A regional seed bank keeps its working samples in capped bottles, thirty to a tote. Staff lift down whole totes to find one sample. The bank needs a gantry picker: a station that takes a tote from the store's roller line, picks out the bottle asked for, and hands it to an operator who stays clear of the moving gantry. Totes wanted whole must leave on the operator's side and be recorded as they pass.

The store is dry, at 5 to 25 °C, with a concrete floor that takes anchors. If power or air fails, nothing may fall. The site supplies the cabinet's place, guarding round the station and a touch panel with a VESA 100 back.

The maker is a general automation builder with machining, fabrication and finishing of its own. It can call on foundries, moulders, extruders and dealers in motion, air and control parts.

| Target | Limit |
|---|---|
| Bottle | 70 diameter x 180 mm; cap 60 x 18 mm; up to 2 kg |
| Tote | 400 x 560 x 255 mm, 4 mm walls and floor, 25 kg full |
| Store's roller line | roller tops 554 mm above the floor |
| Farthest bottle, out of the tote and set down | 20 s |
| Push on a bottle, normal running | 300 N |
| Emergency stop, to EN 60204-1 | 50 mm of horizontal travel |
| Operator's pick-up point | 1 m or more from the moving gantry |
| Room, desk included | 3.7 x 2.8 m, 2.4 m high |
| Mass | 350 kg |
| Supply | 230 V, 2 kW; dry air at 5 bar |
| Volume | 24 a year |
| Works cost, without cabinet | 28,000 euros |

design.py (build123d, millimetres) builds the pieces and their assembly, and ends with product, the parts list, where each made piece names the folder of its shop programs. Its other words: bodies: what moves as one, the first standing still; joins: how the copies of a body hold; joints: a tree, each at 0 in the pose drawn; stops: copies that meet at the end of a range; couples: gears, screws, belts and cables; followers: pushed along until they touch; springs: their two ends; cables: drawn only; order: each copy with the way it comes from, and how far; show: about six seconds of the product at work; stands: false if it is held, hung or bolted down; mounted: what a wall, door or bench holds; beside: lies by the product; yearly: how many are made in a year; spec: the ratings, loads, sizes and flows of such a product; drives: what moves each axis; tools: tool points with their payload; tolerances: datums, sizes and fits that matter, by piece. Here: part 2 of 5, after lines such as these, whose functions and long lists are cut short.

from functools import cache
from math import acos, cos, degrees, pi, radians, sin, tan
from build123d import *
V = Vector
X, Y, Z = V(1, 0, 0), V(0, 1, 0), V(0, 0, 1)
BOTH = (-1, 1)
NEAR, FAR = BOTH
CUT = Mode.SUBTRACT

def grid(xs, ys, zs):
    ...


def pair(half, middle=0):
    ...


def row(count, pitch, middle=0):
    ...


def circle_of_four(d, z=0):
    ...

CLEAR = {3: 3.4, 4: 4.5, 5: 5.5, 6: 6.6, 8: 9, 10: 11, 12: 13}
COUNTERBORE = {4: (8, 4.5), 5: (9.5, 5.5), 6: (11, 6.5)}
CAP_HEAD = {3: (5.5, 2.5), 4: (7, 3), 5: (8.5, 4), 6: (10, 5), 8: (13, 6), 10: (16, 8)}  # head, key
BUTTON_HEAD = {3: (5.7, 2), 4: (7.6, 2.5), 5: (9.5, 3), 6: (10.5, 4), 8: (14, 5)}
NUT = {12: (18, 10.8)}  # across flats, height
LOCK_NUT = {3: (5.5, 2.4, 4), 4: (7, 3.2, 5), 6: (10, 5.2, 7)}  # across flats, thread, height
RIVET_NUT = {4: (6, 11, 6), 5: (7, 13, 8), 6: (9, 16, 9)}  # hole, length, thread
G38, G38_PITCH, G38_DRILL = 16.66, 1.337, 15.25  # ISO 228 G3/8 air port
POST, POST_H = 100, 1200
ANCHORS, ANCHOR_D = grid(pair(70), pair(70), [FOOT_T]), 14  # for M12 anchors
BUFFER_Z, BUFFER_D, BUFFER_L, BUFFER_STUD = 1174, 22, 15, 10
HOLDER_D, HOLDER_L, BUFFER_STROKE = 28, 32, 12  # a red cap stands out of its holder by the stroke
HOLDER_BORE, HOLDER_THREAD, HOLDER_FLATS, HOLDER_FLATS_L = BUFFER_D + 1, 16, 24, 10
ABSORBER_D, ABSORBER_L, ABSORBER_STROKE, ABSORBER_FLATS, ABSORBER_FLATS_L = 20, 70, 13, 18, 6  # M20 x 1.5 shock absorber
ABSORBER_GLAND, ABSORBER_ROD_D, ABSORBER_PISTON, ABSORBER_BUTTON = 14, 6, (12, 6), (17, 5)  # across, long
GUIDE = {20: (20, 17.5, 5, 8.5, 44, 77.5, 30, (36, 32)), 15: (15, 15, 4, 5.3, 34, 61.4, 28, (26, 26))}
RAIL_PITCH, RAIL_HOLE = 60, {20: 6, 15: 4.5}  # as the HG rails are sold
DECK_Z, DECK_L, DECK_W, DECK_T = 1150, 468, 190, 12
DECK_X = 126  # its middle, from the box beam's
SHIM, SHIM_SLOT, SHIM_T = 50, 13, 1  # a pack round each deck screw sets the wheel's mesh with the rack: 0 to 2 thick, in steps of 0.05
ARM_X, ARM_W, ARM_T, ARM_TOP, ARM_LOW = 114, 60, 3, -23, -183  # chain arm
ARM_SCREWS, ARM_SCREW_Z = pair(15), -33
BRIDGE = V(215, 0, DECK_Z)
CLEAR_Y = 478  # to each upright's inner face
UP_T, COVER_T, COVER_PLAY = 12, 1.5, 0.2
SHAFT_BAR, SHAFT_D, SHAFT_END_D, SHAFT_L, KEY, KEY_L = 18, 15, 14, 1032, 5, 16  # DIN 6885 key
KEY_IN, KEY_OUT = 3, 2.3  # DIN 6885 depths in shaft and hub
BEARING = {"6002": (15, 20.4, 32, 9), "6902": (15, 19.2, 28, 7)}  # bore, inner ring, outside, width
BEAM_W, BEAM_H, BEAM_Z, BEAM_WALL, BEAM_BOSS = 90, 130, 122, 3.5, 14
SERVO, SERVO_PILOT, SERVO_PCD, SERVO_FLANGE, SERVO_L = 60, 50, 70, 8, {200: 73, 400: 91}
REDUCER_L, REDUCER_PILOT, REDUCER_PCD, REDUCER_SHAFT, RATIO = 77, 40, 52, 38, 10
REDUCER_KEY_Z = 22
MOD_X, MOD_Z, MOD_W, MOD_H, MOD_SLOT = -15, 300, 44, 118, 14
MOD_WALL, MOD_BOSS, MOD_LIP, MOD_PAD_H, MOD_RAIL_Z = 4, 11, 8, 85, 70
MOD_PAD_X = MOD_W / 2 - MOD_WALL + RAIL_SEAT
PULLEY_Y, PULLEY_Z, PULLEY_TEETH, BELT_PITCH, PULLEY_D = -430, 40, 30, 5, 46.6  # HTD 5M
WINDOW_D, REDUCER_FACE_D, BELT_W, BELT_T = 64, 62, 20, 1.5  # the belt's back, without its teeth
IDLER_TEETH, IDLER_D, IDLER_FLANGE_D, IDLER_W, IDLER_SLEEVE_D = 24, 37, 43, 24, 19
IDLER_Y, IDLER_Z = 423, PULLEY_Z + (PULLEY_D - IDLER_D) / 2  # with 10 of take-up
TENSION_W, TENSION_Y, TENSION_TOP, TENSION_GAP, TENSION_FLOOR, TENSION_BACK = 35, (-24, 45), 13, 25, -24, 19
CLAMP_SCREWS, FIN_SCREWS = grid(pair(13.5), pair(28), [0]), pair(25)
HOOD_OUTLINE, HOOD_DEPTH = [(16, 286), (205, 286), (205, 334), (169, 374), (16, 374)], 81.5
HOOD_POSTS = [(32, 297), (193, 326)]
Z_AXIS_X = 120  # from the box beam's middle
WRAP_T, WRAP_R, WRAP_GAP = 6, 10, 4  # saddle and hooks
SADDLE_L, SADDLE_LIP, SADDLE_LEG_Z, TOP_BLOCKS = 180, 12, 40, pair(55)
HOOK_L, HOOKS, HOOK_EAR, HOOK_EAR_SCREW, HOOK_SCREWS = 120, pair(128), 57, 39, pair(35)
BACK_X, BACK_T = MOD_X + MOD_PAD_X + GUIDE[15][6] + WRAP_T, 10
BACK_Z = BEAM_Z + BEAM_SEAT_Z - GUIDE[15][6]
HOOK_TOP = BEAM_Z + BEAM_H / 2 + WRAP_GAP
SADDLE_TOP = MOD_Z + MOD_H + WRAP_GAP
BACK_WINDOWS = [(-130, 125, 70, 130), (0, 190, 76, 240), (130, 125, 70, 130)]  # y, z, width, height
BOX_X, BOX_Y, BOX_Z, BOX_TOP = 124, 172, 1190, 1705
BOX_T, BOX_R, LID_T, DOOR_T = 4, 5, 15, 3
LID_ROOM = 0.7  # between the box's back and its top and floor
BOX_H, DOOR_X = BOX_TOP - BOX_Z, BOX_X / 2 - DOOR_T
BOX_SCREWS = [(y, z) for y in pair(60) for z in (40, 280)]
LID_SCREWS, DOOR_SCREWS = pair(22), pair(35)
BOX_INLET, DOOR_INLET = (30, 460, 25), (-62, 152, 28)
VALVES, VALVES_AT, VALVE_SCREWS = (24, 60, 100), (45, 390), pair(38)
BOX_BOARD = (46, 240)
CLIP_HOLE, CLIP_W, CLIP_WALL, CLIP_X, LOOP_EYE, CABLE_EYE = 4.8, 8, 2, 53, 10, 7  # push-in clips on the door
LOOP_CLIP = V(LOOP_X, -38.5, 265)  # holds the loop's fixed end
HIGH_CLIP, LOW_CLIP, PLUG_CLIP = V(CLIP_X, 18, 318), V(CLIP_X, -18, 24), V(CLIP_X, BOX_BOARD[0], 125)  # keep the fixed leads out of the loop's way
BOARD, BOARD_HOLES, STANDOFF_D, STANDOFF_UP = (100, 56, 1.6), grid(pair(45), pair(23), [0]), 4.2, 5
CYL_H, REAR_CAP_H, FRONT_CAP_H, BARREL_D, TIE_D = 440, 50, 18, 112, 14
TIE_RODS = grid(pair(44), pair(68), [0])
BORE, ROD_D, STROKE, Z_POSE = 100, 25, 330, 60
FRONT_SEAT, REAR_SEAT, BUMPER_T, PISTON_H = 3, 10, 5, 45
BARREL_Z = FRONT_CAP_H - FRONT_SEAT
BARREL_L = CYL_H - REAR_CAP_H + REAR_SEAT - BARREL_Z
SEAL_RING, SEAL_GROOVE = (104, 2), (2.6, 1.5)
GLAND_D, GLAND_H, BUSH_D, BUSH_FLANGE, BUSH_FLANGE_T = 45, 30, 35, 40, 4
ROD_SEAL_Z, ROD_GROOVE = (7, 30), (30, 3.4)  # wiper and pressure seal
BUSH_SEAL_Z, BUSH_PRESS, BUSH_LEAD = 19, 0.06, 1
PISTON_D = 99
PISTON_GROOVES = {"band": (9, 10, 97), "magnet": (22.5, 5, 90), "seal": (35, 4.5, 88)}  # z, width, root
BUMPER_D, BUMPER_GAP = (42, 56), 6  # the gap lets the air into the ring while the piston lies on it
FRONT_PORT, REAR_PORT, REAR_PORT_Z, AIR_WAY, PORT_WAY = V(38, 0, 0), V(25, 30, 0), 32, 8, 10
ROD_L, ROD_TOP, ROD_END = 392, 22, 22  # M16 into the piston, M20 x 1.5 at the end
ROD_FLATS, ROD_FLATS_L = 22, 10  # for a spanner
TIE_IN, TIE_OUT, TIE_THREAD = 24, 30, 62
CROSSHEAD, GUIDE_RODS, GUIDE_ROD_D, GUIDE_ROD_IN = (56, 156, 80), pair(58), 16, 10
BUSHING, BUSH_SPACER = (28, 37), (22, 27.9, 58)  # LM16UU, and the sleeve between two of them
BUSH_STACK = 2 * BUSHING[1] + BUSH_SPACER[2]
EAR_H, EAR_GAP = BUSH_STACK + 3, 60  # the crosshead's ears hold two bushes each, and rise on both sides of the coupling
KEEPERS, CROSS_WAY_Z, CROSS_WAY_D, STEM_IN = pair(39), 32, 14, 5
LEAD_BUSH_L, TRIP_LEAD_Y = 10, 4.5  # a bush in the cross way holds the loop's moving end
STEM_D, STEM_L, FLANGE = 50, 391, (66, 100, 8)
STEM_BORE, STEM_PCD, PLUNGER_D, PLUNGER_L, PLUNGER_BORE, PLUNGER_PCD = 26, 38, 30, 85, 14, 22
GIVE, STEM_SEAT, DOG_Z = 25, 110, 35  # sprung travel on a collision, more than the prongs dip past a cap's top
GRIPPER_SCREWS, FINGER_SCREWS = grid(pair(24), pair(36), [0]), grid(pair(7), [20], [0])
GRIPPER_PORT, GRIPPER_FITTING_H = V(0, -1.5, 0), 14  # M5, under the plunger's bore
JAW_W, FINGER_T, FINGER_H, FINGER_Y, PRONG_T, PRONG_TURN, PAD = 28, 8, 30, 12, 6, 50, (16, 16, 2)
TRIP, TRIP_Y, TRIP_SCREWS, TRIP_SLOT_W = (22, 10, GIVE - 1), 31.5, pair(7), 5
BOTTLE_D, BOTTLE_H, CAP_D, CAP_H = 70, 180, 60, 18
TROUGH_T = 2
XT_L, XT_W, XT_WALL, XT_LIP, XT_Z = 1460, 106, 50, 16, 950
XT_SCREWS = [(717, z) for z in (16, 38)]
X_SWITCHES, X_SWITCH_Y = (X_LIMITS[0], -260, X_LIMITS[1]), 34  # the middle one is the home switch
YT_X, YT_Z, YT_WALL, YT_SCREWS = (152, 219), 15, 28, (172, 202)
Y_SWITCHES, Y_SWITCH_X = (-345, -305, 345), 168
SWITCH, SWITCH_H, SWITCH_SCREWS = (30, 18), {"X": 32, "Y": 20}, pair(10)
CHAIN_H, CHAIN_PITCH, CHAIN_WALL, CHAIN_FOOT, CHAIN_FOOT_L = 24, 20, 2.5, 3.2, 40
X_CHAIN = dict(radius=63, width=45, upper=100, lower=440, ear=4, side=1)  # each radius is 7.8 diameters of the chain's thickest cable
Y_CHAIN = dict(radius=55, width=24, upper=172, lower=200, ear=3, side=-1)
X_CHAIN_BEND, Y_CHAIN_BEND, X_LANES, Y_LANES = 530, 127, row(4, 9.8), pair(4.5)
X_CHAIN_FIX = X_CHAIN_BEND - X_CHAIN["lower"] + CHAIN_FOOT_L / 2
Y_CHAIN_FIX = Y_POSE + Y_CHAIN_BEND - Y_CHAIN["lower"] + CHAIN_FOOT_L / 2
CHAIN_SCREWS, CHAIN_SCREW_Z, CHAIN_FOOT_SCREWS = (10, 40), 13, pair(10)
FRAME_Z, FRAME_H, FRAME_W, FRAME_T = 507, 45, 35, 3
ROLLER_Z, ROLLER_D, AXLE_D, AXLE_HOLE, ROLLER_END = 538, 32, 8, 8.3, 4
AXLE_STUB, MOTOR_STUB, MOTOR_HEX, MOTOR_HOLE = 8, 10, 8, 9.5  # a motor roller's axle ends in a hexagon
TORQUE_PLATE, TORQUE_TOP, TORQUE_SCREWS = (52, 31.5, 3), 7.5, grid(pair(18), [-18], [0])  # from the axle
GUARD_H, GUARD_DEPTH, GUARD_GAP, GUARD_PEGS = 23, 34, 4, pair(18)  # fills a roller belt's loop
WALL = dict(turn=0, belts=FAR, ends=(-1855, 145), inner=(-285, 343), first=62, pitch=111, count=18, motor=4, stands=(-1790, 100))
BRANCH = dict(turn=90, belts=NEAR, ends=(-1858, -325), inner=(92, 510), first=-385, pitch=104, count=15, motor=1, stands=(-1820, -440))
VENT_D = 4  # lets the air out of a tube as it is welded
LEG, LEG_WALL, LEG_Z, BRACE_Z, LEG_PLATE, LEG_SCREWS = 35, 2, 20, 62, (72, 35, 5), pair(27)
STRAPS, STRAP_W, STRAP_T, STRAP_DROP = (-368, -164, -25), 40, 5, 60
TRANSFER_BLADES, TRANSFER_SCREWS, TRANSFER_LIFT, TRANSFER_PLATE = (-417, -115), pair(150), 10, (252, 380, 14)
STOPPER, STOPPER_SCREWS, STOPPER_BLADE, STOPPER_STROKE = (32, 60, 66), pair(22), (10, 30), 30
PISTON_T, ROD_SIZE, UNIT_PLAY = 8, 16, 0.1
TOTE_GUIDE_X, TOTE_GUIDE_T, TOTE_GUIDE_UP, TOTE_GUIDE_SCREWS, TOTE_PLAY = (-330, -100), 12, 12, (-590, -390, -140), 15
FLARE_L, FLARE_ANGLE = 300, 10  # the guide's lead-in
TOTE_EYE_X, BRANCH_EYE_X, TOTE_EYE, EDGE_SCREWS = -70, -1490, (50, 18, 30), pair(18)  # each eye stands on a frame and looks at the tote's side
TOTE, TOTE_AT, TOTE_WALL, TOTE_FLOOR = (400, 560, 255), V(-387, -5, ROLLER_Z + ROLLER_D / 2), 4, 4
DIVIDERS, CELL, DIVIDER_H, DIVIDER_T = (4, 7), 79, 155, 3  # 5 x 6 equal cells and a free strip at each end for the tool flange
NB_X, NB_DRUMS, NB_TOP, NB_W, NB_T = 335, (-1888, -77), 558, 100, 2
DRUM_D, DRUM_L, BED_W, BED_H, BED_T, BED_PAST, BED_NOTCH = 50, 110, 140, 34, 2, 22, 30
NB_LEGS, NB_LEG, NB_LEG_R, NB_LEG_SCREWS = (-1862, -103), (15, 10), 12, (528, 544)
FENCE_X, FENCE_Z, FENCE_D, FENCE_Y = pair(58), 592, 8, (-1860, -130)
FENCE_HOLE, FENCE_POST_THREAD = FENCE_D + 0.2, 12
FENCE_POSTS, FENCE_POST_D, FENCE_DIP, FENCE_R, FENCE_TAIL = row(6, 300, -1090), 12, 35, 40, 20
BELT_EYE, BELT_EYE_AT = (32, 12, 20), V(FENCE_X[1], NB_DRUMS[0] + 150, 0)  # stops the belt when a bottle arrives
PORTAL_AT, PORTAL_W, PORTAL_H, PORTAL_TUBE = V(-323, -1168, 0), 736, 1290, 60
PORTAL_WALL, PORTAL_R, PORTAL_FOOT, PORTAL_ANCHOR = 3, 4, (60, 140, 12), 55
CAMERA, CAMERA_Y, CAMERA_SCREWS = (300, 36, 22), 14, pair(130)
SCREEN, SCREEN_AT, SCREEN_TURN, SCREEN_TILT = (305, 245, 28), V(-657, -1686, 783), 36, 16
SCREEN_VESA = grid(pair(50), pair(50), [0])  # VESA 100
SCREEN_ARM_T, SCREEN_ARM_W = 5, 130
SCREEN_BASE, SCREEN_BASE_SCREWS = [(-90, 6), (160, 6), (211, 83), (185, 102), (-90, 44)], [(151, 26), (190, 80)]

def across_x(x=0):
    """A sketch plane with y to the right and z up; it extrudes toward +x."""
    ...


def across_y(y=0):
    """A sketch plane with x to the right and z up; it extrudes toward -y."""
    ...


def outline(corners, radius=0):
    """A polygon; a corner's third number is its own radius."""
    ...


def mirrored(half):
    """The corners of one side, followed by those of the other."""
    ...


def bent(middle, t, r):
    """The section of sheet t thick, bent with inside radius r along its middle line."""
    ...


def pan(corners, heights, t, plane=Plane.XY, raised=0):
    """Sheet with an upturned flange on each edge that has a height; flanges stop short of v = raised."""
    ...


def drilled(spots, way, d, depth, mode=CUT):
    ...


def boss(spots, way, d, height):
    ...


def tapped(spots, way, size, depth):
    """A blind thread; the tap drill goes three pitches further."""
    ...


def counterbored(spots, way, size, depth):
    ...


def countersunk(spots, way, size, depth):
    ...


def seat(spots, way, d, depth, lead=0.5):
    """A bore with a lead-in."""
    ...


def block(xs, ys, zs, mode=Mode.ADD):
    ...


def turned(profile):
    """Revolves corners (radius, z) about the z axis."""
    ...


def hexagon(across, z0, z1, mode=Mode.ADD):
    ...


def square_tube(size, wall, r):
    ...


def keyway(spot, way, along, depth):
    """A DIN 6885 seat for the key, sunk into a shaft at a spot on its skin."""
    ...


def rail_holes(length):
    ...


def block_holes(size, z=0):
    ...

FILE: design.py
@cache
def make_hood():
    """Same origin as the near upright; it is open toward the module."""
    with BuildPart() as hood:
        pan(HOOD_OUTLINE, [HOOD_DEPTH - 0.5] * 4 + [0], COVER_T, across_y(HOOD_DEPTH))
        drilled([V(x, HOOD_DEPTH, z) for x, z in HOOD_POSTS], -Y, CLEAR[5], COVER_T)
    return hood.part


# ================================================================ Y carriage; saddle, hooks and back plate from the bridge's origin
@cache
def make_saddle():
    t = WRAP_T / 2
    left, low, top, right = MOD_X - MOD_W / 2 - WRAP_GAP - t, MOD_Z - WRAP_GAP - t, SADDLE_TOP + t, BACK_X - t
    with BuildPart() as saddle:
        middle = [(MOD_X + SADDLE_LIP, low), (left, low), (left, top), (right, top), (right, MOD_Z + SADDLE_LEG_Z)]
        extrude(across_y() * bent(middle, WRAP_T, WRAP_R), SADDLE_L / 2, both=True)
        countersunk(grid([MOD_X], FIN_SCREWS, [top + t]), -Z, 5, WRAP_T)
        drilled(top_block_screws(BACK_X), -X, CLEAR[4], WRAP_T)
    return saddle.part


def top_block_screws(x):
    return [V(x, y + p.X, MOD_Z + MOD_RAIL_Z + p.Y) for y in TOP_BLOCKS for p in block_holes(15)]


@cache
def make_hook():
    """Wraps the box beam: its ear is screwed to the back plate, its sole carries a guide block."""
    t = WRAP_T / 2
    left, low, top, right = -BEAM_W / 2 - WRAP_GAP - t, BACK_Z - t, HOOK_TOP + t, BACK_X - t
    with BuildPart() as hook:
        middle = [(right, HOOK_TOP + HOOK_EAR), (right, top), (left, top), (left, low), (BACK_X + BACK_T + 4, low)]
        extrude(across_y() * bent(middle, WRAP_T, WRAP_R), HOOK_L / 2, both=True)
        drilled(grid([BACK_X], HOOK_SCREWS, [HOOK_TOP + HOOK_EAR_SCREW]), -X, CLEAR[6], WRAP_T)
        drilled(block_holes(15, BACK_Z), -Z, CLEAR[4], WRAP_T)
        drilled(grid([BACK_X + BACK_T / 2], HOOK_SCREWS, [BACK_Z]), -Z, CLEAR[5], WRAP_T)
    return hook.part


HOOK_SCREW_Y = [y + dy for y in HOOKS for dy in HOOK_SCREWS]


@cache
def make_back_plate():
    wing, ear, back = HOOKS[1] + HOOK_L / 2, HOOK_TOP + HOOK_EAR, BACK_X + BACK_T
    with BuildPart() as plate:
        with BuildSketch(across_x(BACK_X)):
            add(outline(mirrored([(wing, BACK_Z, 2), (wing, ear, 2), (SADDLE_L / 2, ear, 12), (SADDLE_L / 2, SADDLE_TOP + WRAP_T, 2)])))
            for y, z, width, height in BACK_WINDOWS:
                with Locations((y, z)):
                    RectangleRounded(width, height, 12, mode=CUT)
        extrude(amount=BACK_T)
        counterbored(top_block_screws(back), -X, 4, BACK_T)
        drilled(grid([back], HOOK_SCREW_Y, [HOOK_TOP + HOOK_EAR_SCREW]), -X, 6, BACK_T)
        drilled([V(back, y, BOX_Z - DECK_Z + z) for y, z in BOX_SCREWS], -X, 6, BACK_T)
        tapped(grid([BACK_X + BACK_T / 2], HOOK_SCREW_Y, [BACK_Z]), Z, 5, 16)
    return plate.part


LID_Z = (LID_T / 2, BOX_H - LID_T / 2)


@cache
def make_box():
    """A channel round the Z axis, open toward +x."""
    x, y = (BOX_X - BOX_T) / 2, (BOX_Y - BOX_T) / 2
    with BuildPart() as box:
        extrude(bent([(DOOR_X, y), (-x, y), (-x, -y), (DOOR_X, -y)], BOX_T, BOX_R), BOX_H)
        drilled([V(-BOX_X / 2, y, z) for y, z in BOX_SCREWS], X, CLEAR[6], BOX_T)
        drilled(grid(LID_SCREWS, [-BOX_Y / 2], LID_Z), Y, CLEAR[5], BOX_Y)
        drilled([V(BOX_INLET[0], BOX_Y / 2, BOX_INLET[1])], -Y, BOX_INLET[2], BOX_T)
    return box.part


def box_lid():
    back, y = BOX_T + LID_ROOM - BOX_X / 2, BOX_Y / 2 - BOX_T
    extrude(outline([(DOOR_X, -y, 1), (DOOR_X, y, 1), (back, y, BOX_R + 1), (back, -y, BOX_R + 1)]), LID_T)
    for s in BOTH:
        tapped(grid(LID_SCREWS, [s * y], [LID_T / 2]), Y * -s, 5, 14)
    tapped(grid([DOOR_X], DOOR_SCREWS, [LID_T / 2]), -X, 5, 11)


@cache
def make_box_top():
    with BuildPart() as lid:
        box_lid()
        drilled([V()], Z, GLAND_D + 0.02, LID_T)
        drilled([FRONT_PORT], Z, 24, LID_T)
        drilled(TIE_RODS, Z, CLEAR[12], LID_T)
        seat(grid([0], GUIDE_RODS, [0]), Z, GUIDE_ROD_D + 0.02, GUIDE_ROD_IN)
    return lid.part


@cache
def make_box_floor():
    with BuildPart() as lid:
        box_lid()
        drilled([V()], Z, STEM_D + 4, LID_T)
        seat(grid([0], GUIDE_RODS, [LID_T]), -Z, GUIDE_ROD_D + 0.02, GUIDE_ROD_IN)
    return lid.part


CHAIN_LOW = TROUGH_T + CHAIN_FOOT + CHAIN_H / 2  # a chain's lower run, above the trough's underside
Y_CHAIN_SCREWS = [V(BOX_X / 2, Y_CHAIN_BEND - Y_CHAIN["upper"] + d, DECK_Z + YT_Z + CHAIN_LOW + Y_CHAIN["radius"] + CHAIN_SCREW_Z - BOX_Z) for d in CHAIN_SCREWS]
VALVE_SPOTS = [V(BOX_X / 2, VALVES_AT[0], VALVES_AT[1] + z) for z in VALVE_SCREWS]
DOOR_STANDOFFS = [V(BOX_X / 2, BOX_BOARD[0] + p.Y, BOX_BOARD[1] + p.X) for p in BOARD_HOLES]


@cache
def make_box_door():
    """Same origin as the box; it carries the valves, a junction board, the leads' clips and the Y chain's end."""
    with BuildPart() as door:
        with BuildSketch(across_x(DOOR_X)):
            RectangleRounded(BOX_Y, BOX_H, 2, align=(Align.CENTER, Align.MIN))
        extrude(amount=DOOR_T)
        drilled(grid([BOX_X / 2], DOOR_SCREWS, LID_Z), -X, CLEAR[5], DOOR_T)
        drilled(VALVE_SPOTS, -X, CLEAR[4], DOOR_T)
        drilled(Y_CHAIN_SCREWS, -X, RIVET_NUT[4][0], DOOR_T)
        drilled(DOOR_STANDOFFS, -X, STANDOFF_D, DOOR_T)
        drilled([V(DOOR_X, p.Y, p.Z) for p in (LOOP_CLIP, HIGH_CLIP, LOW_CLIP, PLUG_CLIP)], X, CLIP_HOLE, DOOR_T)
        drilled([V(BOX_X / 2, *DOOR_INLET[:2])], -X, DOOR_INLET[2], DOOR_T)
    return door.part


@cache
def make_junction_board():
    with BuildPart() as board:
        with BuildSketch():
            Rectangle(*BOARD[:2])
        extrude(amount=BOARD[2])
        drilled(BOARD_HOLES, Z, 3.2, BOARD[2])
    return board.part


# ================================================================ cylinder
def barrel_seat(z, way, depth):
    """The recess that centres the barrel, with the O-ring's groove in its floor."""
    seat([Z * z], way, BARREL_D + 0.2, depth)
    with BuildSketch(Plane(origin=Z * z + way * depth, z_dir=way)) as ring:
        Circle((sum(SEAL_RING) + SEAL_GROOVE[0]) / 2)
        Circle((sum(SEAL_RING) - SEAL_GROOVE[0]) / 2, mode=CUT)
    extrude(ring.sketch, SEAL_GROOVE[1], mode=CUT)


@cache
def make_front_cap():
    with BuildPart() as cap:
        with BuildSketch():
            RectangleRounded(BOX_X, BOX_Y, 4)
        extrude(amount=FRONT_CAP_H)
        boss([V()], -Z, GLAND_D - 0.06, GLAND_H)
        chamfer(cap.edges().group_by(Axis.Z)[0], 1)
        barrel_seat(FRONT_CAP_H, -Z, FRONT_SEAT)
        drilled([Z * BARREL_Z], -Z, BUSH_FLANGE + 0.4, BUSH_FLANGE_T)
        seat([Z * (BARREL_Z - BUSH_FLANGE_T)], -Z, BUSH_D, BARREL_Z + GLAND_H, BUSH_LEAD)
        drilled([FRONT_PORT], Z, G38, BARREL_Z)
        drilled(TIE_RODS, Z, CLEAR[12], FRONT_CAP_H)
    return cap.part


@cache
def make_rear_cap():
    with BuildPart() as cap:
        with BuildSketch():
            RectangleRounded(BOX_X, BOX_Y, 4)
        extrude(amount=REAR_CAP_H)
        chamfer(cap.edges().group_by(Axis.Z)[-1], 1)
        barrel_seat(0, Z, REAR_SEAT)
        tapped(TIE_RODS, Z, 12, TIE_IN + 3)
        port = V(REAR_PORT.X, BOX_Y / 2, REAR_PORT_Z)
        drilled([port], -Y, G38, 12)
        drilled([port], -Y, G38_DRILL, 17)
        drilled([port], -Y, PORT_WAY, BOX_Y / 2 - REAR_PORT.Y + 6)
        drilled([REAR_PORT], Z, AIR_WAY, REAR_PORT_Z)
    return cap.part


@cache
def make_barrel():
    r, outer = BORE / 2, BARREL_D / 2
    with BuildPart() as barrel:
        turned([(r + 0.6, 0), (outer, 0), (outer, BARREL_L), (r + 0.6, BARREL_L), (r, BARREL_L - 1.6), (r, 1.6)])
    return barrel.part


@cache
def make_tie_rod():
    """z = 0 at the rear cap's underside; M12 at both ends."""
    low = REAR_CAP_H - CYL_H - TIE_OUT
    with BuildPart() as rod:
        turned([(0, low), (4.9, low), (6, low + 1.1), (6, low + TIE_THREAD), (4.7, low + TIE_THREAD), (4.7, low + TIE_THREAD + 3), (TIE_D / 2, low + TIE_THREAD + 3),
                (TIE_D / 2, 0), (4.7, 0), (4.7, 3), (6, 3), (6, TIE_IN - 1.1), (4.9, TIE_IN), (0, TIE_IN)])
    return rod.part


@cache
def make_rod_bush():
    r, bore, length = (BUSH_D + BUSH_PRESS) / 2, ROD_D / 2 + 0.04, BARREL_Z + GLAND_H
    groove = lambda skin, root, z, width: [(skin, z - width / 2), (root, z - width / 2), (root, z + width / 2), (skin, z + width / 2)]
    outer = groove(r, BUSH_D / 2 - SEAL_GROOVE[1], BUSH_SEAL_Z, SEAL_GROOVE[0])
    inner = [c for z in ROD_SEAL_Z for c in groove(bore, ROD_GROOVE[0] / 2, z, ROD_GROOVE[1])]
    with BuildPart() as bush:
        turned([(bore + 0.5, 0), (r - 0.5, 0), (r, 1.5), *outer, (r, length - BUSH_FLANGE_T), (BUSH_FLANGE / 2, length - BUSH_FLANGE_T), (BUSH_FLANGE / 2, length),
                (bore + 0.5, length), (bore, length - 0.5), *inner[::-1], (bore, 0.5)])
    return bush.part


@cache
def make_piston():
    r = PISTON_D / 2
    grooves = [c for z, w, d in PISTON_GROOVES.values() for c in ((r, z - w / 2), (d / 2, z - w / 2), (d / 2, z + w / 2), (r, z + w / 2))]
    with BuildPart() as piston:
        turned([(0, 0), (r - 1, 0), (r, 1), *grooves, (r, PISTON_H - 1), (r - 1, PISTON_H), (0, PISTON_H)])
        tapped([V()], Z, 16, ROD_TOP + 3)
    return piston.part

@cache
def make_piston_rod():
    """z = 0 at the piston's underside. Its end is M20 x 1.5, as ISO 15552 has it for this bore."""
    r = ROD_D / 2
    with BuildPart() as rod:
        turned([(0, -ROD_L - ROD_END), (9, -ROD_L - ROD_END), (10, 1 - ROD_L - ROD_END), (10, -ROD_L - 3), (8.8, -ROD_L - 3), (8.8, -ROD_L), (r - 0.7, -ROD_L),
                (r, 2 - ROD_L), (r, 0), (6.5, 0), (6.5, 4), (8, 4), (8, ROD_TOP - 1.3), (6.7, ROD_TOP), (0, ROD_TOP)])
        for s in BOTH:
            block((s * ROD_FLATS / 2, s * ROD_D), pair(r), (-ROD_L, ROD_FLATS_L - ROD_L), CUT)
    return rod.part


@cache
def make_bumper():
    with BuildPart() as ring:
        with BuildSketch():
            Circle(BUMPER_D[1] / 2)
            Circle(BUMPER_D[0] / 2, mode=CUT)
            Rectangle(BUMPER_D[1], BUMPER_GAP, align=(Align.MIN, Align.CENTER), mode=CUT)
        extrude(amount=BUMPER_T)
    return ring.part


# ================================================================ tool
STEM_SCREW_Z, STEM_SCREW_WELL = 25, 11  # the stem screws' heads lie so far above the crosshead's underside, in wells of this size


@cache
def make_crosshead():
    length, width, height = CROSSHEAD
    with BuildPart() as head:
        with BuildSketch():
            add(outline(mirrored([(21, -width / 2, 12), (21, -38, 12), (length / 2, -26, 12), (length / 2, 26, 12), (21, 38, 12), (21, width / 2, 12)])))
        extrude(amount=EAR_H)
        block(pair(length / 2), pair(EAR_GAP / 2), (height, EAR_H), CUT)
        seat(grid([0], GUIDE_RODS, [EAR_H]), -Z, BUSHING[0], BUSH_STACK)
        drilled(grid([0], GUIDE_RODS, [0]), Z, GUIDE_ROD_D + 4, height)
        tapped(grid([0], KEEPERS, [EAR_H]), -Z, 5, 12)
        tapped([Z * height], -Z, 16, 19)
        seat([V()], Z, STEM_D + 0.1, STEM_IN)
        drilled(circle_of_four(STEM_PCD), Z, CLEAR[5], height)
        drilled(circle_of_four(STEM_PCD, height), -Z, STEM_SCREW_WELL, height - STEM_SCREW_Z)
        drilled([V()], Z, 20, CROSS_WAY_Z + 10)
        drilled([V(length / 2, 0, CROSS_WAY_Z)], -X, CROSS_WAY_D, length / 2)
    return head.part


@cache
def make_bush_spacer():
    bore, outside, length = BUSH_SPACER
    with BuildPart() as spacer:
        boss([V()], Z, outside, length)
        Hole(bore / 2)
    return spacer.part


@cache
def make_stem():
    r, bore, guide = STEM_D / 2, STEM_BORE / 2, PLUNGER_D / 2
    with BuildPart() as stem:
        turned([(guide + 0.5, 0), (r - 0.5, 0), (r, 0.5), (r, STEM_L - 0.5), (r - 0.5, STEM_L), (bore, STEM_L), (bore, STEM_SEAT), (guide, STEM_SEAT), (guide, 0.5)])
        tapped(circle_of_four(STEM_PCD, STEM_L), -Z, 5, 13)
        drilled([V(-r, 0, DOG_Z)], X, 5, STEM_D)
    return stem.part


@cache
def make_plunger():
    r, bore = PLUNGER_D / 2 - 0.03, PLUNGER_BORE / 2
    with BuildPart() as plunger:
        turned([(bore, 0), (r, 0), (r, PLUNGER_L - 0.5), (r - 0.5, PLUNGER_L), (bore, PLUNGER_L)])
        with BuildSketch(across_x()):
            with Locations((0, DOG_Z + GIVE / 2 - 1)):
                SlotCenterToCenter(GIVE + 1, 6, rotation=90)  # it hangs on the two M5 dogs
        extrude(amount=r, both=True, mode=CUT)
        tapped(circle_of_four(PLUNGER_PCD), Z, 4, 10)
    return plunger.part


SPRING = dict(wire=1.8, outer=29, active_coils=5, free_length=73, fitted_length=STEM_SEAT + GIVE - PLUNGER_L)


@cache
def make_stem_spring():
    r = SPRING["outer"] / 2
    with BuildPart() as spring:
        turned([(r - SPRING["wire"], 0), (r, 0), (r, SPRING["fitted_length"]), (r - SPRING["wire"], SPRING["fitted_length"])])
    return spring.part


@cache
def make_tool_flange():
    with BuildPart() as flange:
        with BuildSketch():
            RectangleRounded(*FLANGE[:2], 4)
            Circle(PLUNGER_BORE / 2 - 1, mode=CUT)
            with Locations((0, TRIP_Y / 2)):
                SlotCenterToCenter(TRIP_Y, TRIP_SLOT_W, rotation=90, mode=CUT)  # the trip switch's lead lies here, below the stem's reach
        extrude(amount=FLANGE[2])
        countersunk(circle_of_four(PLUNGER_PCD), Z, 4, FLANGE[2])
        countersunk([p + Z * FLANGE[2] for p in GRIPPER_SCREWS], -Z, 5, FLANGE[2])
        drilled(grid(TRIP_SCREWS, [TRIP_Y], [0]), Z, 3, FLANGE[2])
    return flange.part


PRONGS = [Rot(0, 0, s * PRONG_TURN) * Pos(0, CAP_D / 2 + PAD[2] - 0.3) for s in BOTH]  # the pads give 0.3


@cache
def make_finger():
    """Round the bottle's axis, its top at z = 0. The plate passes over the caps, and the prongs dip between the neighbours' caps."""
    w = PAD[0] / 2
    heel, toe = ((PRONGS[0] * Pos(x, PRONG_T)).position for x in (w, -w))
    with BuildPart() as finger:
        extrude(outline(mirrored([(heel.X - (heel.Y - FINGER_Y) * tan(radians(PRONG_TURN)), FINGER_Y), (heel.X, heel.Y), (toe.X, toe.Y)])), -FINGER_T)
        with BuildSketch():
            with Locations(*PRONGS):
                Rectangle(2 * w, PRONG_T, align=(Align.CENTER, Align.MIN))
        extrude(amount=-FINGER_H)
        countersunk([p - Z * FINGER_T for p in FINGER_SCREWS], Z, 4, FINGER_T)
    return finger.part


@cache
def make_finger_pad():
    with BuildPart() as pad:
        with BuildSketch():
            RectangleRounded(*PAD[:2], 1)
        extrude(amount=PAD[2])
    return pad.part


# ================================================================ cable troughs
X_CHAIN_Y = (DECK_W - POST) / 2 + ARM_T + X_CHAIN["ear"] + X_CHAIN["width"] / 2  # from the posts' face
Y_CHAIN_X = Z_AXIS_X + BOX_X / 2 + Y_CHAIN["ear"] + Y_CHAIN["width"] / 2


@cache
def make_x_trough():
    """Its wall lies on the near posts at y = 0."""
    t = TROUGH_T / 2
    with BuildPart() as trough:
        extrude(across_x() * bent([(t, XT_WALL), (t, t), (XT_W - t, t), (XT_W - t, XT_LIP)], TROUGH_T, TROUGH_T), XT_L / 2, both=True)
        drilled([V(s * x, 0, z) for x, z in XT_SCREWS for s in BOTH], Y, CLEAR[6], TROUGH_T)
        drilled([V(x + dx, X_SWITCH_Y, 0) for x in X_SWITCHES for dx in SWITCH_SCREWS], Z, CLEAR[3], TROUGH_T)
        drilled([V(X_CHAIN_FIX + dx, X_CHAIN_Y, 0) for dx in CHAIN_FOOT_SCREWS], Z, CLEAR[4], TROUGH_T)
    return trough.part


@cache
def make_y_trough():
    """Spans the uprights; x as on the bridge."""
    with BuildPart() as trough:
        pan([(YT_X[0], -CLEAR_Y), (YT_X[1], -CLEAR_Y), (YT_X[1], CLEAR_Y), (YT_X[0], CLEAR_Y)], [YT_WALL, YT_WALL - 6, YT_WALL, XT_LIP], TROUGH_T)
        for s in BOTH:
            drilled(grid(YT_SCREWS, [s * CLEAR_Y], [YT_WALL - 10]), Y * -s, CLEAR[5], TROUGH_T)
        drilled([V(Y_SWITCH_X, y + dy, 0) for y in Y_SWITCHES for dy in SWITCH_SCREWS], Z, CLEAR[3], TROUGH_T)
        drilled([V(Y_CHAIN_X, Y_CHAIN_FIX + dy, 0) for dy in CHAIN_FOOT_SCREWS], Z, CLEAR[4], TROUGH_T)
    return trough.part


X_CHAIN_END = X_CHAIN_BEND - X_CHAIN["upper"]
X_CHAIN_SCREWS = [V(X_CHAIN_END + d - BRIDGE.X - DECK_X - ARM_X, ARM_T, XT_Z + CHAIN_LOW + X_CHAIN["radius"] + CHAIN_SCREW_Z - DECK_Z) for d in CHAIN_SCREWS]


@cache
def make_chain_arm():
    """Hangs from the near carriage, tows the X chain and is the flag of the X switches."""
    with BuildPart() as arm:
        extrude(across_y(ARM_T) * outline(mirrored([(ARM_W / 2, ARM_LOW), (ARM_W / 2, ARM_TOP)]), 4), ARM_T)
        drilled(grid(ARM_SCREWS, [ARM_T], [ARM_SCREW_Z]), -Y, CLEAR[5], ARM_T)
        drilled(X_CHAIN_SCREWS, -Y, CLEAR[4], ARM_T)
    return arm.part


# ================================================================ conveyors; each roller conveyor runs along its own x, the narrow belt along y
def rollers(line):
    return [line["first"] - k * line["pitch"] for k in range(line["count"])]


def gauge(line):
    return line["inner"][1] - line["inner"][0]


FLANGE_Y = FRAME_W / 2 + 1  # the screws' line on a frame's flanges
SCREEN_ARM = Pos(SCREEN_AT.X, SCREEN_AT.Y, FRAME_Z + FRAME_H) * Rot(0, 0, SCREEN_TURN) * Pos(
    0, SCREEN[2] / cos(radians(SCREEN_TILT)) - (SCREEN_AT.Z - FRAME_Z - FRAME_H) * tan(radians(SCREEN_TILT)), 0)
SCREEN_ARM_SPOTS = [(SCREEN_ARM * Pos(x, y)).position for x, y in SCREEN_BASE_SCREWS]


def guard_spots(line):
    return [x - line["pitch"] / 2 for x in rollers(line)[:-1]]


def side_frame(line, side, straps=(), top_holes=()):
    """A channel that opens away from the rollers; its web lies at y = 0, its underside at z = 0. Top holes: x, y and screw size."""
    t, w, axle_z = FRAME_T / 2, side * FRAME_W, ROLLER_Z - FRAME_Z
    with BuildPart() as frame:
        section = bent([(w, t), (side * t, t), (side * t, FRAME_H - t), (w, FRAME_H - t)], FRAME_T, FRAME_T)
        extrude(across_x(line["ends"][0]) * section, line["ends"][1] - line["ends"][0])
        drilled(grid(rollers(line), [0], [axle_z]), Y * side, AXLE_HOLE, FRAME_T)
        if side == line["belts"]:
            motor = V(rollers(line)[line["motor"]], 0, axle_z)
            drilled([motor], Y * side, MOTOR_HOLE, FRAME_T)
            drilled([motor + V(p.X, 0, p.Y) for p in TORQUE_SCREWS], Y * side, CLEAR[4], FRAME_T)
            drilled(grid([x + dx for x in guard_spots(line) for dx in GUARD_PEGS], [0], [axle_z]), Y * side, AXLE_HOLE, FRAME_T)
        drilled(grid([*[x + dx for x in line["stands"] for dx in LEG_SCREWS], *straps], [side * FLANGE_Y], [0]), Z, CLEAR[6], FRAME_T)
        for x, y, size in top_holes:
            drilled([V(x, y, FRAME_H)], -Z, CLEAR[size], FRAME_T)
    return frame.part


@cache
def make_wall_frame_front():
    return side_frame(WALL, NEAR, STRAPS)


@cache
def make_wall_frame_back():
    return side_frame(WALL, FAR, STRAPS, [(x, FLANGE_Y, 6) for x in TOTE_GUIDE_SCREWS] + [(TOTE_EYE_X + dx, FLANGE_Y, 4) for dx in EDGE_SCREWS])


@cache
def make_branch_frame_left():
    return side_frame(BRANCH, FAR, top_holes=[(p.Y, -p.X - BRANCH["inner"][1], 6) for p in SCREEN_ARM_SPOTS] + [(BRANCH_EYE_X + dx, FLANGE_Y, 4) for dx in EDGE_SCREWS])


@cache
def make_branch_frame_right():
    return side_frame(BRANCH, NEAR)


@cache
def make_torque_plate():
    """Round a motor roller's axle, whose hexagon it holds against turning."""
    length, height, t = TORQUE_PLATE
    with BuildPart() as plate:
        with BuildSketch():
            with Locations((0, TORQUE_TOP - height / 2)):
                RectangleRounded(length, height, 3)
        extrude(amount=t)
        hexagon(MOTOR_HEX + 0.2, 0, t, CUT)
        drilled(TORQUE_SCREWS, Z, CLEAR[4], t)
    return plate.part


@cache
def make_leg():
    with BuildPart() as leg:
        extrude(square_tube(LEG, LEG_WALL, 2 * LEG_WALL), FRAME_Z - LEG_PLATE[2] - LEG_Z)
    return leg.part


@cache
def make_leg_plate():
    with BuildPart() as plate:
        with BuildSketch():
            RectangleRounded(*LEG_PLATE[:2], 3)
        extrude(amount=-LEG_PLATE[2])
        drilled(grid(LEG_SCREWS, [0], [0]), -Z, CLEAR[6], LEG_PLATE[2])
    return plate.part


def brace_length(line):
    return gauge(line) + 2 * FLANGE_Y - LEG


def brace(line):
    with BuildPart() as tube:
        extrude(across_y() * square_tube(LEG, LEG_WALL, 2 * LEG_WALL), brace_length(line) / 2, both=True)
        drilled([Z * -LEG / 2], Z, VENT_D, LEG_WALL)
    return tube.part


@cache
def make_wall_brace():
    return brace(WALL)


@cache
def make_branch_brace():
    return brace(BRANCH)


@cache
def make_strap():
    """Hangs under both frames of the wall conveyor and carries the transfer or the stopper."""
    t, inner = STRAP_T / 2, gauge(WALL) / 2
    with BuildPart() as strap:
        half = [(inner + FRAME_W, -t), (inner - 8, -t), (inner - 8, -STRAP_DROP - t)]
        extrude(across_x() * bent(mirrored(half), STRAP_T, STRAP_T), STRAP_W / 2, both=True)
        drilled(grid([0], pair(inner + FLANGE_Y), [0]), -Z, CLEAR[6], STRAP_T)
        drilled(grid([0], TRANSFER_SCREWS + STOPPER_SCREWS, [-STRAP_DROP]), -Z, CLEAR[6], STRAP_T)
    return strap.part


@cache
def make_tote_guide():
    """y from its screws' line on the back frame. The flare steers a tote in from anywhere on the rollers; at the stopper the transfer pushes it against the lip."""
    lip, back = TOTE_AT.Y + TOTE[1] / 2 + TOTE_PLAY - WALL["inner"][1] - FLANGE_Y, FRAME_W - FLANGE_Y
    start, end = TOTE_GUIDE_X
    mouth = (start - FLARE_L, lip + FLARE_L * tan(radians(FLARE_ANGLE)))
    with BuildPart() as guide:
        extrude(outline([(*mouth, 10), (start, lip, 200), (end, lip, 10), (end, back), (mouth[0], back)], 4), TOTE_GUIDE_T)
        drilled(grid(TOTE_GUIDE_SCREWS, [0], [0]), Z, CLEAR[6], TOTE_GUIDE_T)
    return guide.part


def divider(length, crossings, slit_from_top):
    with BuildPart() as strip:
        with BuildSketch():
            Rectangle(length - 2 * TOTE_WALL - 1, DIVIDER_H, align=(Align.CENTER, Align.MIN))
            with Locations(*[(x, DIVIDER_H * slit_from_top) for x in row(crossings, CELL)]):
                Rectangle(DIVIDER_T + 0.3, DIVIDER_H + 0.4, mode=CUT)
        extrude(amount=DIVIDER_T / 2, both=True)
    return strip.part


@cache
def make_long_divider():
    return divider(TOTE[1], DIVIDERS[1], True)


@cache
def make_cross_divider():
    return divider(TOTE[0], DIVIDERS[0], False)


BED_Z = NB_TOP - NB_T
DRUM_Z = BED_Z - DRUM_D / 2


@cache
def make_belt_bed():
    """The belt slides on its back at z = 0; its flanges reach on past both ends and hold the drums."""
    x, t = (BED_W - BED_T) / 2, BED_T / 2
    with BuildPart() as bed:
        extrude(across_y(NB_DRUMS[1] + BED_PAST) * bent(mirrored([(x, -BED_H), (x, -t)]), BED_T, BED_T), NB_DRUMS[1] - NB_DRUMS[0] + 2 * BED_PAST)
        for y in NB_DRUMS:
            block(pair(BED_W), pair(BED_NOTCH, y), (-3 * BED_T, 0), CUT)
        drilled([V(-BED_W / 2, NB_DRUMS[1], DRUM_Z - BED_Z)], X, CLEAR[6], BED_W)
        with BuildSketch(across_x()):
            with Locations((NB_DRUMS[0], DRUM_Z - BED_Z)):
                SlotCenterToCenter(12, CLEAR[6])  # to tension the belt
        extrude(amount=BED_W, both=True, mode=CUT)
        drilled(grid([-BED_W / 2], NB_LEGS, [z - BED_Z for z in NB_LEG_SCREWS]), X, CLEAR[5], BED_W)
        drilled(grid(FENCE_X, FENCE_POSTS, [0]), -Z, CLEAR[5], BED_T)
        drilled([BELT_EYE_AT + Y * dy for dy in SWITCH_SCREWS], -Z, CLEAR[3], BED_T)
    return bed.part


NB_LEG_H = BED_Z - 2 * BED_T - 0.5


@cache
def make_belt_leg():
    x, t = BED_W / 2 - BED_T - NB_LEG[1] / 2, NB_LEG[1] / 2
    with BuildPart() as leg:
        extrude(across_y() * bent(mirrored([(x, NB_LEG_H), (x, t)]), NB_LEG[1], NB_LEG_R), NB_LEG[0] / 2, both=True)
        drilled(grid([-BED_W / 2], [0], NB_LEG_SCREWS), X, 5, BED_W)
        drilled([V()], Z, CLEAR[6], NB_LEG[1])  # for an anchor
    return leg.part


@cache
def make_fence():
    """A side guide of the narrow belt; it starts at the far end and dips at the operator's."""
    dip = radians(FENCE_DIP)
    run, tail = FENCE_Y[1] - FENCE_Y[0] + FENCE_R * tan(dip / 2), FENCE_TAIL + FENCE_R * tan(dip / 2)
    with BuildPart() as rod:
        with BuildLine(across_x()):
            FilletPolyline((0, 0), (-run, 0), (-run - tail * cos(dip), -tail * sin(dip)), radius=FENCE_R)
        with BuildSketch(across_y()):
            Circle(FENCE_D / 2)
        sweep()
    return rod.part


FENCE_POST_H = FENCE_Z - BED_Z + FENCE_D / 2 + 7


@cache
def make_fence_post():
    r = FENCE_POST_D / 2
    with BuildPart() as pin:
        turned([(0, 0), (r - 0.5, 0), (r, 0.5), (r, FENCE_POST_H - 0.5), (r - 0.5, FENCE_POST_H), (0, FENCE_POST_H)])
        tapped([V()], Z, 5, FENCE_POST_THREAD)
        drilled([V(0, -r, FENCE_Z - BED_Z)], Y, FENCE_HOLE, FENCE_POST_D)
        drilled([Z * FENCE_POST_H], -Z, 4, FENCE_POST_H - FENCE_Z + BED_Z)
    return pin.part


# ================================================================ portal and screen arm
PORTAL_X = (PORTAL_W - PORTAL_TUBE) / 2
PORTAL_Z = PORTAL_H - PORTAL_TUBE / 2


@cache
def make_portal_leg():
    """Its mitre falls toward +x."""
    with BuildPart() as leg:
        extrude(Plane.XY.offset(PORTAL_FOOT[2]) * square_tube(PORTAL_TUBE, PORTAL_WALL, PORTAL_R + 1), PORTAL_H)
        split(bisect_by=Plane(origin=Z * PORTAL_Z, z_dir=X + Z), keep=Keep.BOTTOM)
    return leg.part


@cache
def make_portal_beam():
    with BuildPart() as beam:
        extrude(across_x() * square_tube(PORTAL_TUBE, PORTAL_WALL, PORTAL_R + 1), PORTAL_W / 2 + 1, both=True)
        for s in BOTH:
            split(bisect_by=Plane(origin=X * s * PORTAL_X, z_dir=X * -s + Z), keep=Keep.TOP)
        drilled(grid(CAMERA_SCREWS, [CAMERA_Y], [-PORTAL_TUBE / 2]), Z, RIVET_NUT[5][0], PORTAL_WALL)
    return beam.part


@cache
def make_portal_foot():
    width, length, t = PORTAL_FOOT
    with BuildPart() as foot:
        with BuildSketch():
            with Locations((0, (length - width) / 2)):
                RectangleRounded(width, length, PORTAL_R + 1)
        extrude(amount=t)
        drilled(grid([0], (0, PORTAL_ANCHOR), [0]), Z, ANCHOR_D, t)  # vent and anchor
    return foot.part


SCREEN_UP = V(0, sin(radians(SCREEN_TILT)), cos(radians(SCREEN_TILT)))
SCREEN_OUT = X.cross(SCREEN_UP)
SCREEN_RISE = (SCREEN_AT.Z - FRAME_Z - FRAME_H) / SCREEN_UP.Z - SCREEN[2] * tan(radians(SCREEN_TILT))  # to the VESA pattern's middle
VESA_SPOTS = [X * p.X + SCREEN_UP * (SCREEN_RISE + p.Y) for p in SCREEN_VESA]


@cache
def make_screen_arm():
    """The face that the screen lies on passes through the x axis; the base lies behind it."""
    t = SCREEN_ARM_T
    corner = V(0, t / 2 / SCREEN_UP.Z, 0) + SCREEN_UP * (t / 2 / SCREEN_UP.Z)
    top = corner + SCREEN_UP * (SCREEN_RISE + 65)
    root = corner.Y + 1.5 * t * tan(radians(45 + SCREEN_TILT / 2))
    with BuildPart() as arm:
        extrude(across_x() * bent([(root + 1, t / 2), (corner.Y, corner.Z), (top.Y, top.Z)], t, t), SCREEN_ARM_W / 2, both=True)
        extrude(outline([(x, max(y, root)) for x, y in SCREEN_BASE], 3), t)
        drilled([V(x, y, 0) for x, y in SCREEN_BASE_SCREWS], Z, CLEAR[6], t)
        drilled(VESA_SPOTS, -SCREEN_OUT, CLEAR[4], t)
    return arm.part


# ================================================================ bought parts
@cache
def make_fastener(standard, size, length=0):
    r = size / 2
    shank = [(0, -length), (r - 0.5, -length), (r, 0.5 - length)]
    with BuildPart() as part:
        if standard == "ISO4762":
            head, key = CAP_HEAD[size]
            turned([*shank, (r, 0), (head / 2, 0), (head / 2, 0.9 * size), (head / 2 - 0.1 * size, size), (0, size)])
            hexagon(key, 0.45 * size, size, CUT)
        elif standard == "ISO7380":
            head, key = BUTTON_HEAD[size]
            turned([*shank, (r, 0), (head / 2, 0), (head / 2, 0.08 * size), (0.44 * head, 0.26 * size), (0.33 * head, 0.44 * size), (0.24 * head, 0.55 * size), (0, 0.55 * size)])
            hexagon(key, 0.2 * size, size, CUT)
        elif standard == "ISO10642":
            turned([*shank, (r, -0.62 * size), (1.12 * size, 0), (0, 0)])
            hexagon(BUTTON_HEAD[size][1], -0.44 * size, 0, CUT)
        elif standard == "ISO4026":
            turned([*shank, (r, 0), (0, 0)])
            hexagon(r, -0.6 * size, 0, CUT)
        elif standard == "ISO4032":
            hexagon(NUT[size][0], 0, NUT[size][1])
            Hole(r)
        elif standard == "ISO10511":
            across, thread, height = LOCK_NUT[size]
            hexagon(across, 0, thread)
            turned([(0, thread), (0.47 * across, thread), (0.4 * across, height), (0, height)])
            Hole(r)
    return part.part


@cache
def make_rivet_nut(size):
    """Flush with the work at z = 0. The bulge that setting raises behind the wall is left off."""
    d, length, thread = RIVET_NUT[size]
    with BuildPart() as nut:
        turned([(d / 2, 0), (d / 2, -length), (size / 2, -length), (size / 2, thread - length), (size / 2 + 0.3, thread - length), (size / 2 + 0.3, 0)])
    return nut.part


LUG_T, LUG_L = 1, 22


@cache
def make_earth_lug():
    with BuildPart() as lug:
        add(make_ring(6.4, 12, LUG_T))
        block(pair(3), (5, LUG_L), (0, LUG_T))
        block(pair(3), (LUG_L - 10, LUG_L), (0, 6))
    return lug.part


@cache
def make_ring(bore, outside, height):
    """Washers, bearing rings, bushings, bands and spacers."""
    with BuildPart() as ring:
        boss([V()], Z, outside, height)
        if bore:
            Hole(bore / 2)
    return ring.part


def make_inner_ring(number):
    bore, ring, _, width = BEARING[number]
    return make_ring(bore, ring, width)


def make_outer_ring(number):
    _, ring, outside, width = BEARING[number]
    return make_ring(ring + 0.4, outside, width)


def make_band(groove, outside):
    _, width, root = PISTON_GROOVES[groove]
    return make_ring(root, outside, width - 0.2)


@cache
def make_o_ring(bore, cord):
    with BuildPart() as ring:
        Torus((bore + cord) / 2, cord / 2)
    return ring.part


@cache
def make_lip_seal(root, lip, width):
    """Its back lies in a groove of the root's size; the lip is drawn at its free size."""
    back, tip, w = root / 2, lip / 2, width / 2
    waist = (back + tip) / 2
    with BuildPart() as seal:
        turned([(back, -w), (waist, -w), (tip, -w / 4), (tip, w / 4), (waist, w), (back, w)])
    return seal.part


@cache
def make_key():
    with BuildPart() as key:
        with BuildSketch():
            SlotOverall(KEY_L - 0.1, KEY - 0.02)
        extrude(amount=KEY)
    return key.part


@cache
def make_hole_plug(d, depth):
    """Soft, and 0.4 larger than its hole."""
    r = d / 2 + 0.2
    with BuildPart() as plug:
        turned([(0, 1), (r + 1.3, 1), (r + 1.3, 0), (r, 0), (r, 0.6 - depth), (r - 0.6, -depth), (r - 1.7, -depth), (r - 1.7, -0.5), (0, -0.5)])
    return plug.part


@cache
def make_grommet(d, wall):
    r = d / 2
    with BuildPart() as grommet:
        turned([(r - 2, 1.5), (r + 2, 1.5), (r + 2, 0), (r, 0), (r, -wall), (r + 1, -wall), (r, -wall - 1.5), (r - 2, -wall - 1.5)])
    return grommet.part


@cache
def make_clip(eye, height):
    """Round its eye, through which the leads run along x; its foot lies so far below. Latch and the peg's ribs are left off."""
    with BuildPart() as clip:
        block(pair(CLIP_W / 2), pair(CLIP_W / 2), (-height, 0))
        boss([X * -CLIP_W / 2], X, eye + 2 * CLIP_WALL, CLIP_W)
        drilled([X * -CLIP_W / 2], X, eye, CLIP_W)
        boss([Z * -height], -Z, CLIP_HOLE + 0.04, DOOR_T)
    return clip.part


@cache
def make_lead_bush():
    """Soft, and 0.4 larger than the crosshead's way. The slits through which tube and lead go in are left off."""
    with BuildPart() as bush:
        boss([V()], -X, CROSS_WAY_D + 0.4, LEAD_BUSH_L)
        chamfer(bush.edges().group_by(Axis.X)[0], 0.6)
        drilled([GRIPPER_PORT], -X, 4, LEAD_BUSH_L)
        drilled([Y * TRIP_LEAD_Y], -X, 3, LEAD_BUSH_L)
    return bush.part


@cache
def make_buffer():
    with BuildPart() as buffer:
        turned([(0, -BUFFER_STUD), (3, -BUFFER_STUD), (3, 0), (BUFFER_D / 2, 0), (BUFFER_D / 2, BUFFER_L, 3), (0, BUFFER_L)])
    return buffer.part


ABSORBER_PISTON_Z = HOLDER_THREAD - ABSORBER_GLAND  # its top, with the rod out
ABSORBER_CAP_Z = HOLDER_L + BUFFER_STROKE - BUFFER_L


@cache
def make_absorber():
    """z = 0 at the post head's face. Oil ways and return spring are left off."""
    front = Z * HOLDER_THREAD
    with BuildPart() as body:
        boss([front], -Z, ABSORBER_D, ABSORBER_L)
        chamfer(body.edges().filter_by(GeomType.CIRCLE), 0.8)
        for s in BOTH:
            block((s * ABSORBER_FLATS / 2, s * ABSORBER_D), pair(ABSORBER_D), (front.Z - ABSORBER_FLATS_L, front.Z), CUT)
        drilled([front], -Z, ABSORBER_ROD_D + UNIT_PLAY, ABSORBER_GLAND)
        drilled([Z * ABSORBER_PISTON_Z], -Z, ABSORBER_PISTON[0] + UNIT_PLAY, ABSORBER_PISTON[1] + ABSORBER_STROKE)
    return body.part


@cache
def make_absorber_rod():
    with BuildPart() as rod:
        boss([Z * ABSORBER_PISTON_Z], -Z, *ABSORBER_PISTON)
        boss([Z * ABSORBER_PISTON_Z], Z, ABSORBER_ROD_D, ABSORBER_CAP_Z - ABSORBER_PISTON_Z)
        boss([Z * ABSORBER_CAP_Z], Z, *ABSORBER_BUTTON)
        chamfer(rod.edges().group_by(Axis.Z)[-1], 0.8)
    return rod.part


@cache
def make_absorber_cap():
    """Soft, and 0.4 smaller than the rod's button."""
    with BuildPart() as cap:
        turned([(0, 0), (BUFFER_D / 2, 0), (BUFFER_D / 2, BUFFER_L, 3), (0, BUFFER_L)])
        drilled([V()], Z, ABSORBER_BUTTON[0] - 0.4, ABSORBER_BUTTON[1])
    return cap.part


@cache
def make_shim():
    """Its slot opens toward +y."""
    with BuildPart() as shim:
        with BuildSketch():
            RectangleRounded(SHIM, SHIM, 3)
            with Locations((0, SHIM / 2)):
                SlotCenterToCenter(SHIM, SHIM_SLOT, rotation=90, mode=CUT)
        extrude(amount=SHIM_T)
    return shim.part


def rail_section(size, play=0):
    w, h = GUIDE[size][0] / 2 + play, GUIDE[size][1] + play
    return outline(mirrored([(w, 0), (w, 0.25 * size), (w - 0.12 * size, 0.37 * size), (w - 0.12 * size, 0.48 * size), (w, 0.6 * size), (w, h - 1), (w - 1, h)]))


@cache
def make_rail(size, length):
    _, height, screw, sunk = GUIDE[size][:4]
    with BuildPart() as rail:
        extrude(across_x() * rail_section(size), length / 2, both=True)
        drilled(grid(rail_holes(length), [0], [height]), -Z, RAIL_HOLE[size], height)
        drilled(grid(rail_holes(length), [0], [height]), -Z, COUNTERBORE[screw][0], sunk)
    return rail.part


@cache
def make_guide_block(size):
    """z = 0 at the rail's underside."""
    _, _, screw, _, width, length, height, _ = GUIDE[size]
    with BuildPart() as runner:
        block(pair(0.33 * length), pair(width / 2), (4.5, height))
        block(pair(length / 2), pair(width / 2 - 0.5), (4.5, height - 1))  # end caps and wipers
        extrude(across_x() * rail_section(size, 0.03), length, both=True, mode=CUT)
        drilled(block_holes(size, height), -Z, screw, screw + 1)
    return runner.part


HUB_SCREW = V(11, 3, -66)

@cache
def make_reducer_case():
    """The output face lies at z = 0, the motor's face at the far end."""
    with BuildPart() as case:
        boss([V()], -Z, SERVO, REDUCER_L - 30)
        boss([V()], Z, REDUCER_PILOT, 3)
        with BuildSketch(Plane.XY.offset(-REDUCER_L)):
            RectangleRounded(SERVO, SERVO, 5)
        extrude(amount=30)
        drilled([Z * 3], -Z, 17.1, REDUCER_L)
        drilled([Z * -20], -Z, 41, 25)
        drilled([Z * -REDUCER_L], Z, 33.4, 35)
        drilled([HUB_SCREW], Y, 8, SERVO)
        drilled([Z * -REDUCER_L], Z, SERVO_PILOT + 0.02, 3.5)
        drilled(circle_of_four(REDUCER_PCD), -Z, 5, 12)
        drilled(circle_of_four(SERVO_PCD, -REDUCER_L), Z, 5, 12)
    return case.part


@cache
def make_reducer_output():
    with BuildPart() as carrier:
        turned([(0, -36), (20, -36), (20, -20.1), (8.5, -20.1), (8.5, 5), (SHAFT_END_D / 2 - 0.01, 5), (SHAFT_END_D / 2 - 0.01, REDUCER_SHAFT), (0, REDUCER_SHAFT)])
        keyway(V(SHAFT_END_D / 2, 0, REDUCER_KEY_Z), -X, Z, KEY_IN)
        drilled([Z * REDUCER_SHAFT], -Z, 5, 12.5)
    return carrier.part


@cache
def make_reducer_input():
    with BuildPart() as sun:
        turned([(0, -36.5), (5, -36.5), (5, -43), (16, -43), (16, -73), (SHAFT_END_D / 2, -73), (SHAFT_END_D / 2, 29.5 - REDUCER_L + 1), (0, 29.5 - REDUCER_L + 1)])
        block((0, 17), pair(0.5), (-73, -55), CUT)  # its clamp hub
        drilled([HUB_SCREW], Y, 7.6, 20)
        drilled([HUB_SCREW], -Y, CLEAR[4], HUB_SCREW.Y)
        drilled([HUB_SCREW], -Y, 4, 20)
    return sun.part


SERVO_PLUG, SERVO_PLUG_L = V(-SERVO / 2 - 6, -21, -40), 22


@cache
def make_servo_case(watts):
    """The flange lies at z = 0; the encoder fills the far end."""
    length = SERVO_L[watts]
    with BuildPart() as case:
        with BuildSketch():
            RectangleRounded(SERVO, SERVO, 5)
        extrude(amount=-length)
        with BuildSketch(Plane.XY.offset(-SERVO_FLANGE)):
            with GridLocations(SERVO, SERVO, 2, 2):
                RectangleRounded(21, 21, 4)
        extrude(amount=-length, mode=CUT)
        boss([V()], Z, SERVO_PILOT, 3)
        block((SERVO_PLUG.X - 6, -SERVO / 2), (SERVO_PLUG.Y - 7, SERVO_PLUG.Y + 8), pair(SERVO_PLUG_L / 2, SERVO_PLUG.Z))
        drilled([Z * 3], -Z, SHAFT_END_D + 0.1, length - 14)
        drilled([Z * -10], -Z, 29, length - 36)
        drilled(circle_of_four(SERVO_PCD), -Z, CLEAR[5], SERVO_FLANGE)
    return case.part


@cache
def make_servo_rotor(watts):
    r, length = SHAFT_END_D / 2, SERVO_L[watts]
    with BuildPart() as rotor:
        turned([(0, 30), (r, 30), (r, -10.1), (14, -10.1), (14, 26.1 - length), (r, 26.1 - length), (r, 18 - length), (0, 18 - length)])
    return rotor.part


@cache
def make_pulley():
    """z as on the reducer's shaft."""
    middle, w = MOD_PAD_X, BELT_W / 2 + 1.5
    with BuildPart() as pulley:
        with BuildSketch(Plane.XY.offset(middle)):
            Circle(PULLEY_D / 2)
            with PolarLocations(PULLEY_D / 2 - 0.6, PULLEY_TEETH):
                Circle(1.6, mode=CUT)
        extrude(amount=w, both=True)
        boss([Z * (middle - w - 1.5), Z * (middle + w)], Z, 52, 1.5)
        boss([Z * 5], Z, 24, middle - w - 5)
        drilled([V()], Z, SHAFT_END_D, 2 * middle)
        drilled([Z * (REDUCER_SHAFT + 0.3)], Z, 22, middle)
        block((0, SHAFT_END_D / 2 + KEY_OUT), pair(KEY / 2), (0, 2 * middle), CUT)
    return pulley.part


@cache
def make_idler_pulley():
    """It runs on two ball bearings inside, whose inner rings are its sleeve."""
    w, flange = IDLER_W / 2, 1.5
    with BuildPart() as pulley:
        with BuildSketch():
            Circle(IDLER_D / 2)
            with PolarLocations(IDLER_D / 2 - 0.6, IDLER_TEETH):
                Circle(1.6, mode=CUT)
        extrude(amount=w, both=True)
        boss([Z * -w, Z * (w - flange)], Z, IDLER_FLANGE_D, flange)
        drilled([Z * -w], Z, IDLER_SLEEVE_D + 0.1, IDLER_W)
        drilled([Z * (2 - w)], Z, IDLER_SLEEVE_D + 4.1, IDLER_W - 4)
    return pulley.part


@cache
def make_idler_sleeve():
    r, end, race = IDLER_SLEEVE_D / 2, TENSION_GAP / 2 - 0.05, IDLER_W / 2 - 2.05
    half = [(r + 2, race), (r, race), (r, end), (SHAFT_D / 2, end)]
    with BuildPart() as sleeve:
        turned(half + [(x, -z) for x, z in reversed(half)])
    return sleeve.part


def belt_loop(a, ra, b, rb, t):
    """A band t thick round two wheels."""
    reach = V(*b) - V(*a)
    lean = degrees(acos((ra - rb) / reach.length))
    normals = [reach.normalized().rotate(Axis.Z, s * lean) for s in BOTH]
    with BuildSketch() as band:
        for grown, mode in ((t, Mode.ADD), (0, CUT)):
            with BuildLine():
                p, q = ([V(*c) + n * (r + grown) for n in normals] for c, r in ((a, ra), (b, rb)))
                ThreePointArc(p[0], V(*a) - reach.normalized() * (ra + grown), p[1])
                ThreePointArc(q[0], V(*b) + reach.normalized() * (rb + grown), q[1])
                Line(p[0], q[0])
                Line(p[1], q[1])
            make_face(mode=mode)
    return band.sketch


@cache
def make_y_belt():
    """A cut length, both ends held in the carrier's clamp. Drawn endless and without its teeth."""
    with BuildPart() as belt:
        extrude(across_x() * belt_loop((PULLEY_Y, PULLEY_Z), PULLEY_D / 2, (IDLER_Y, IDLER_Z), IDLER_D / 2, BELT_T), BELT_W / 2, both=True)
    return belt.part
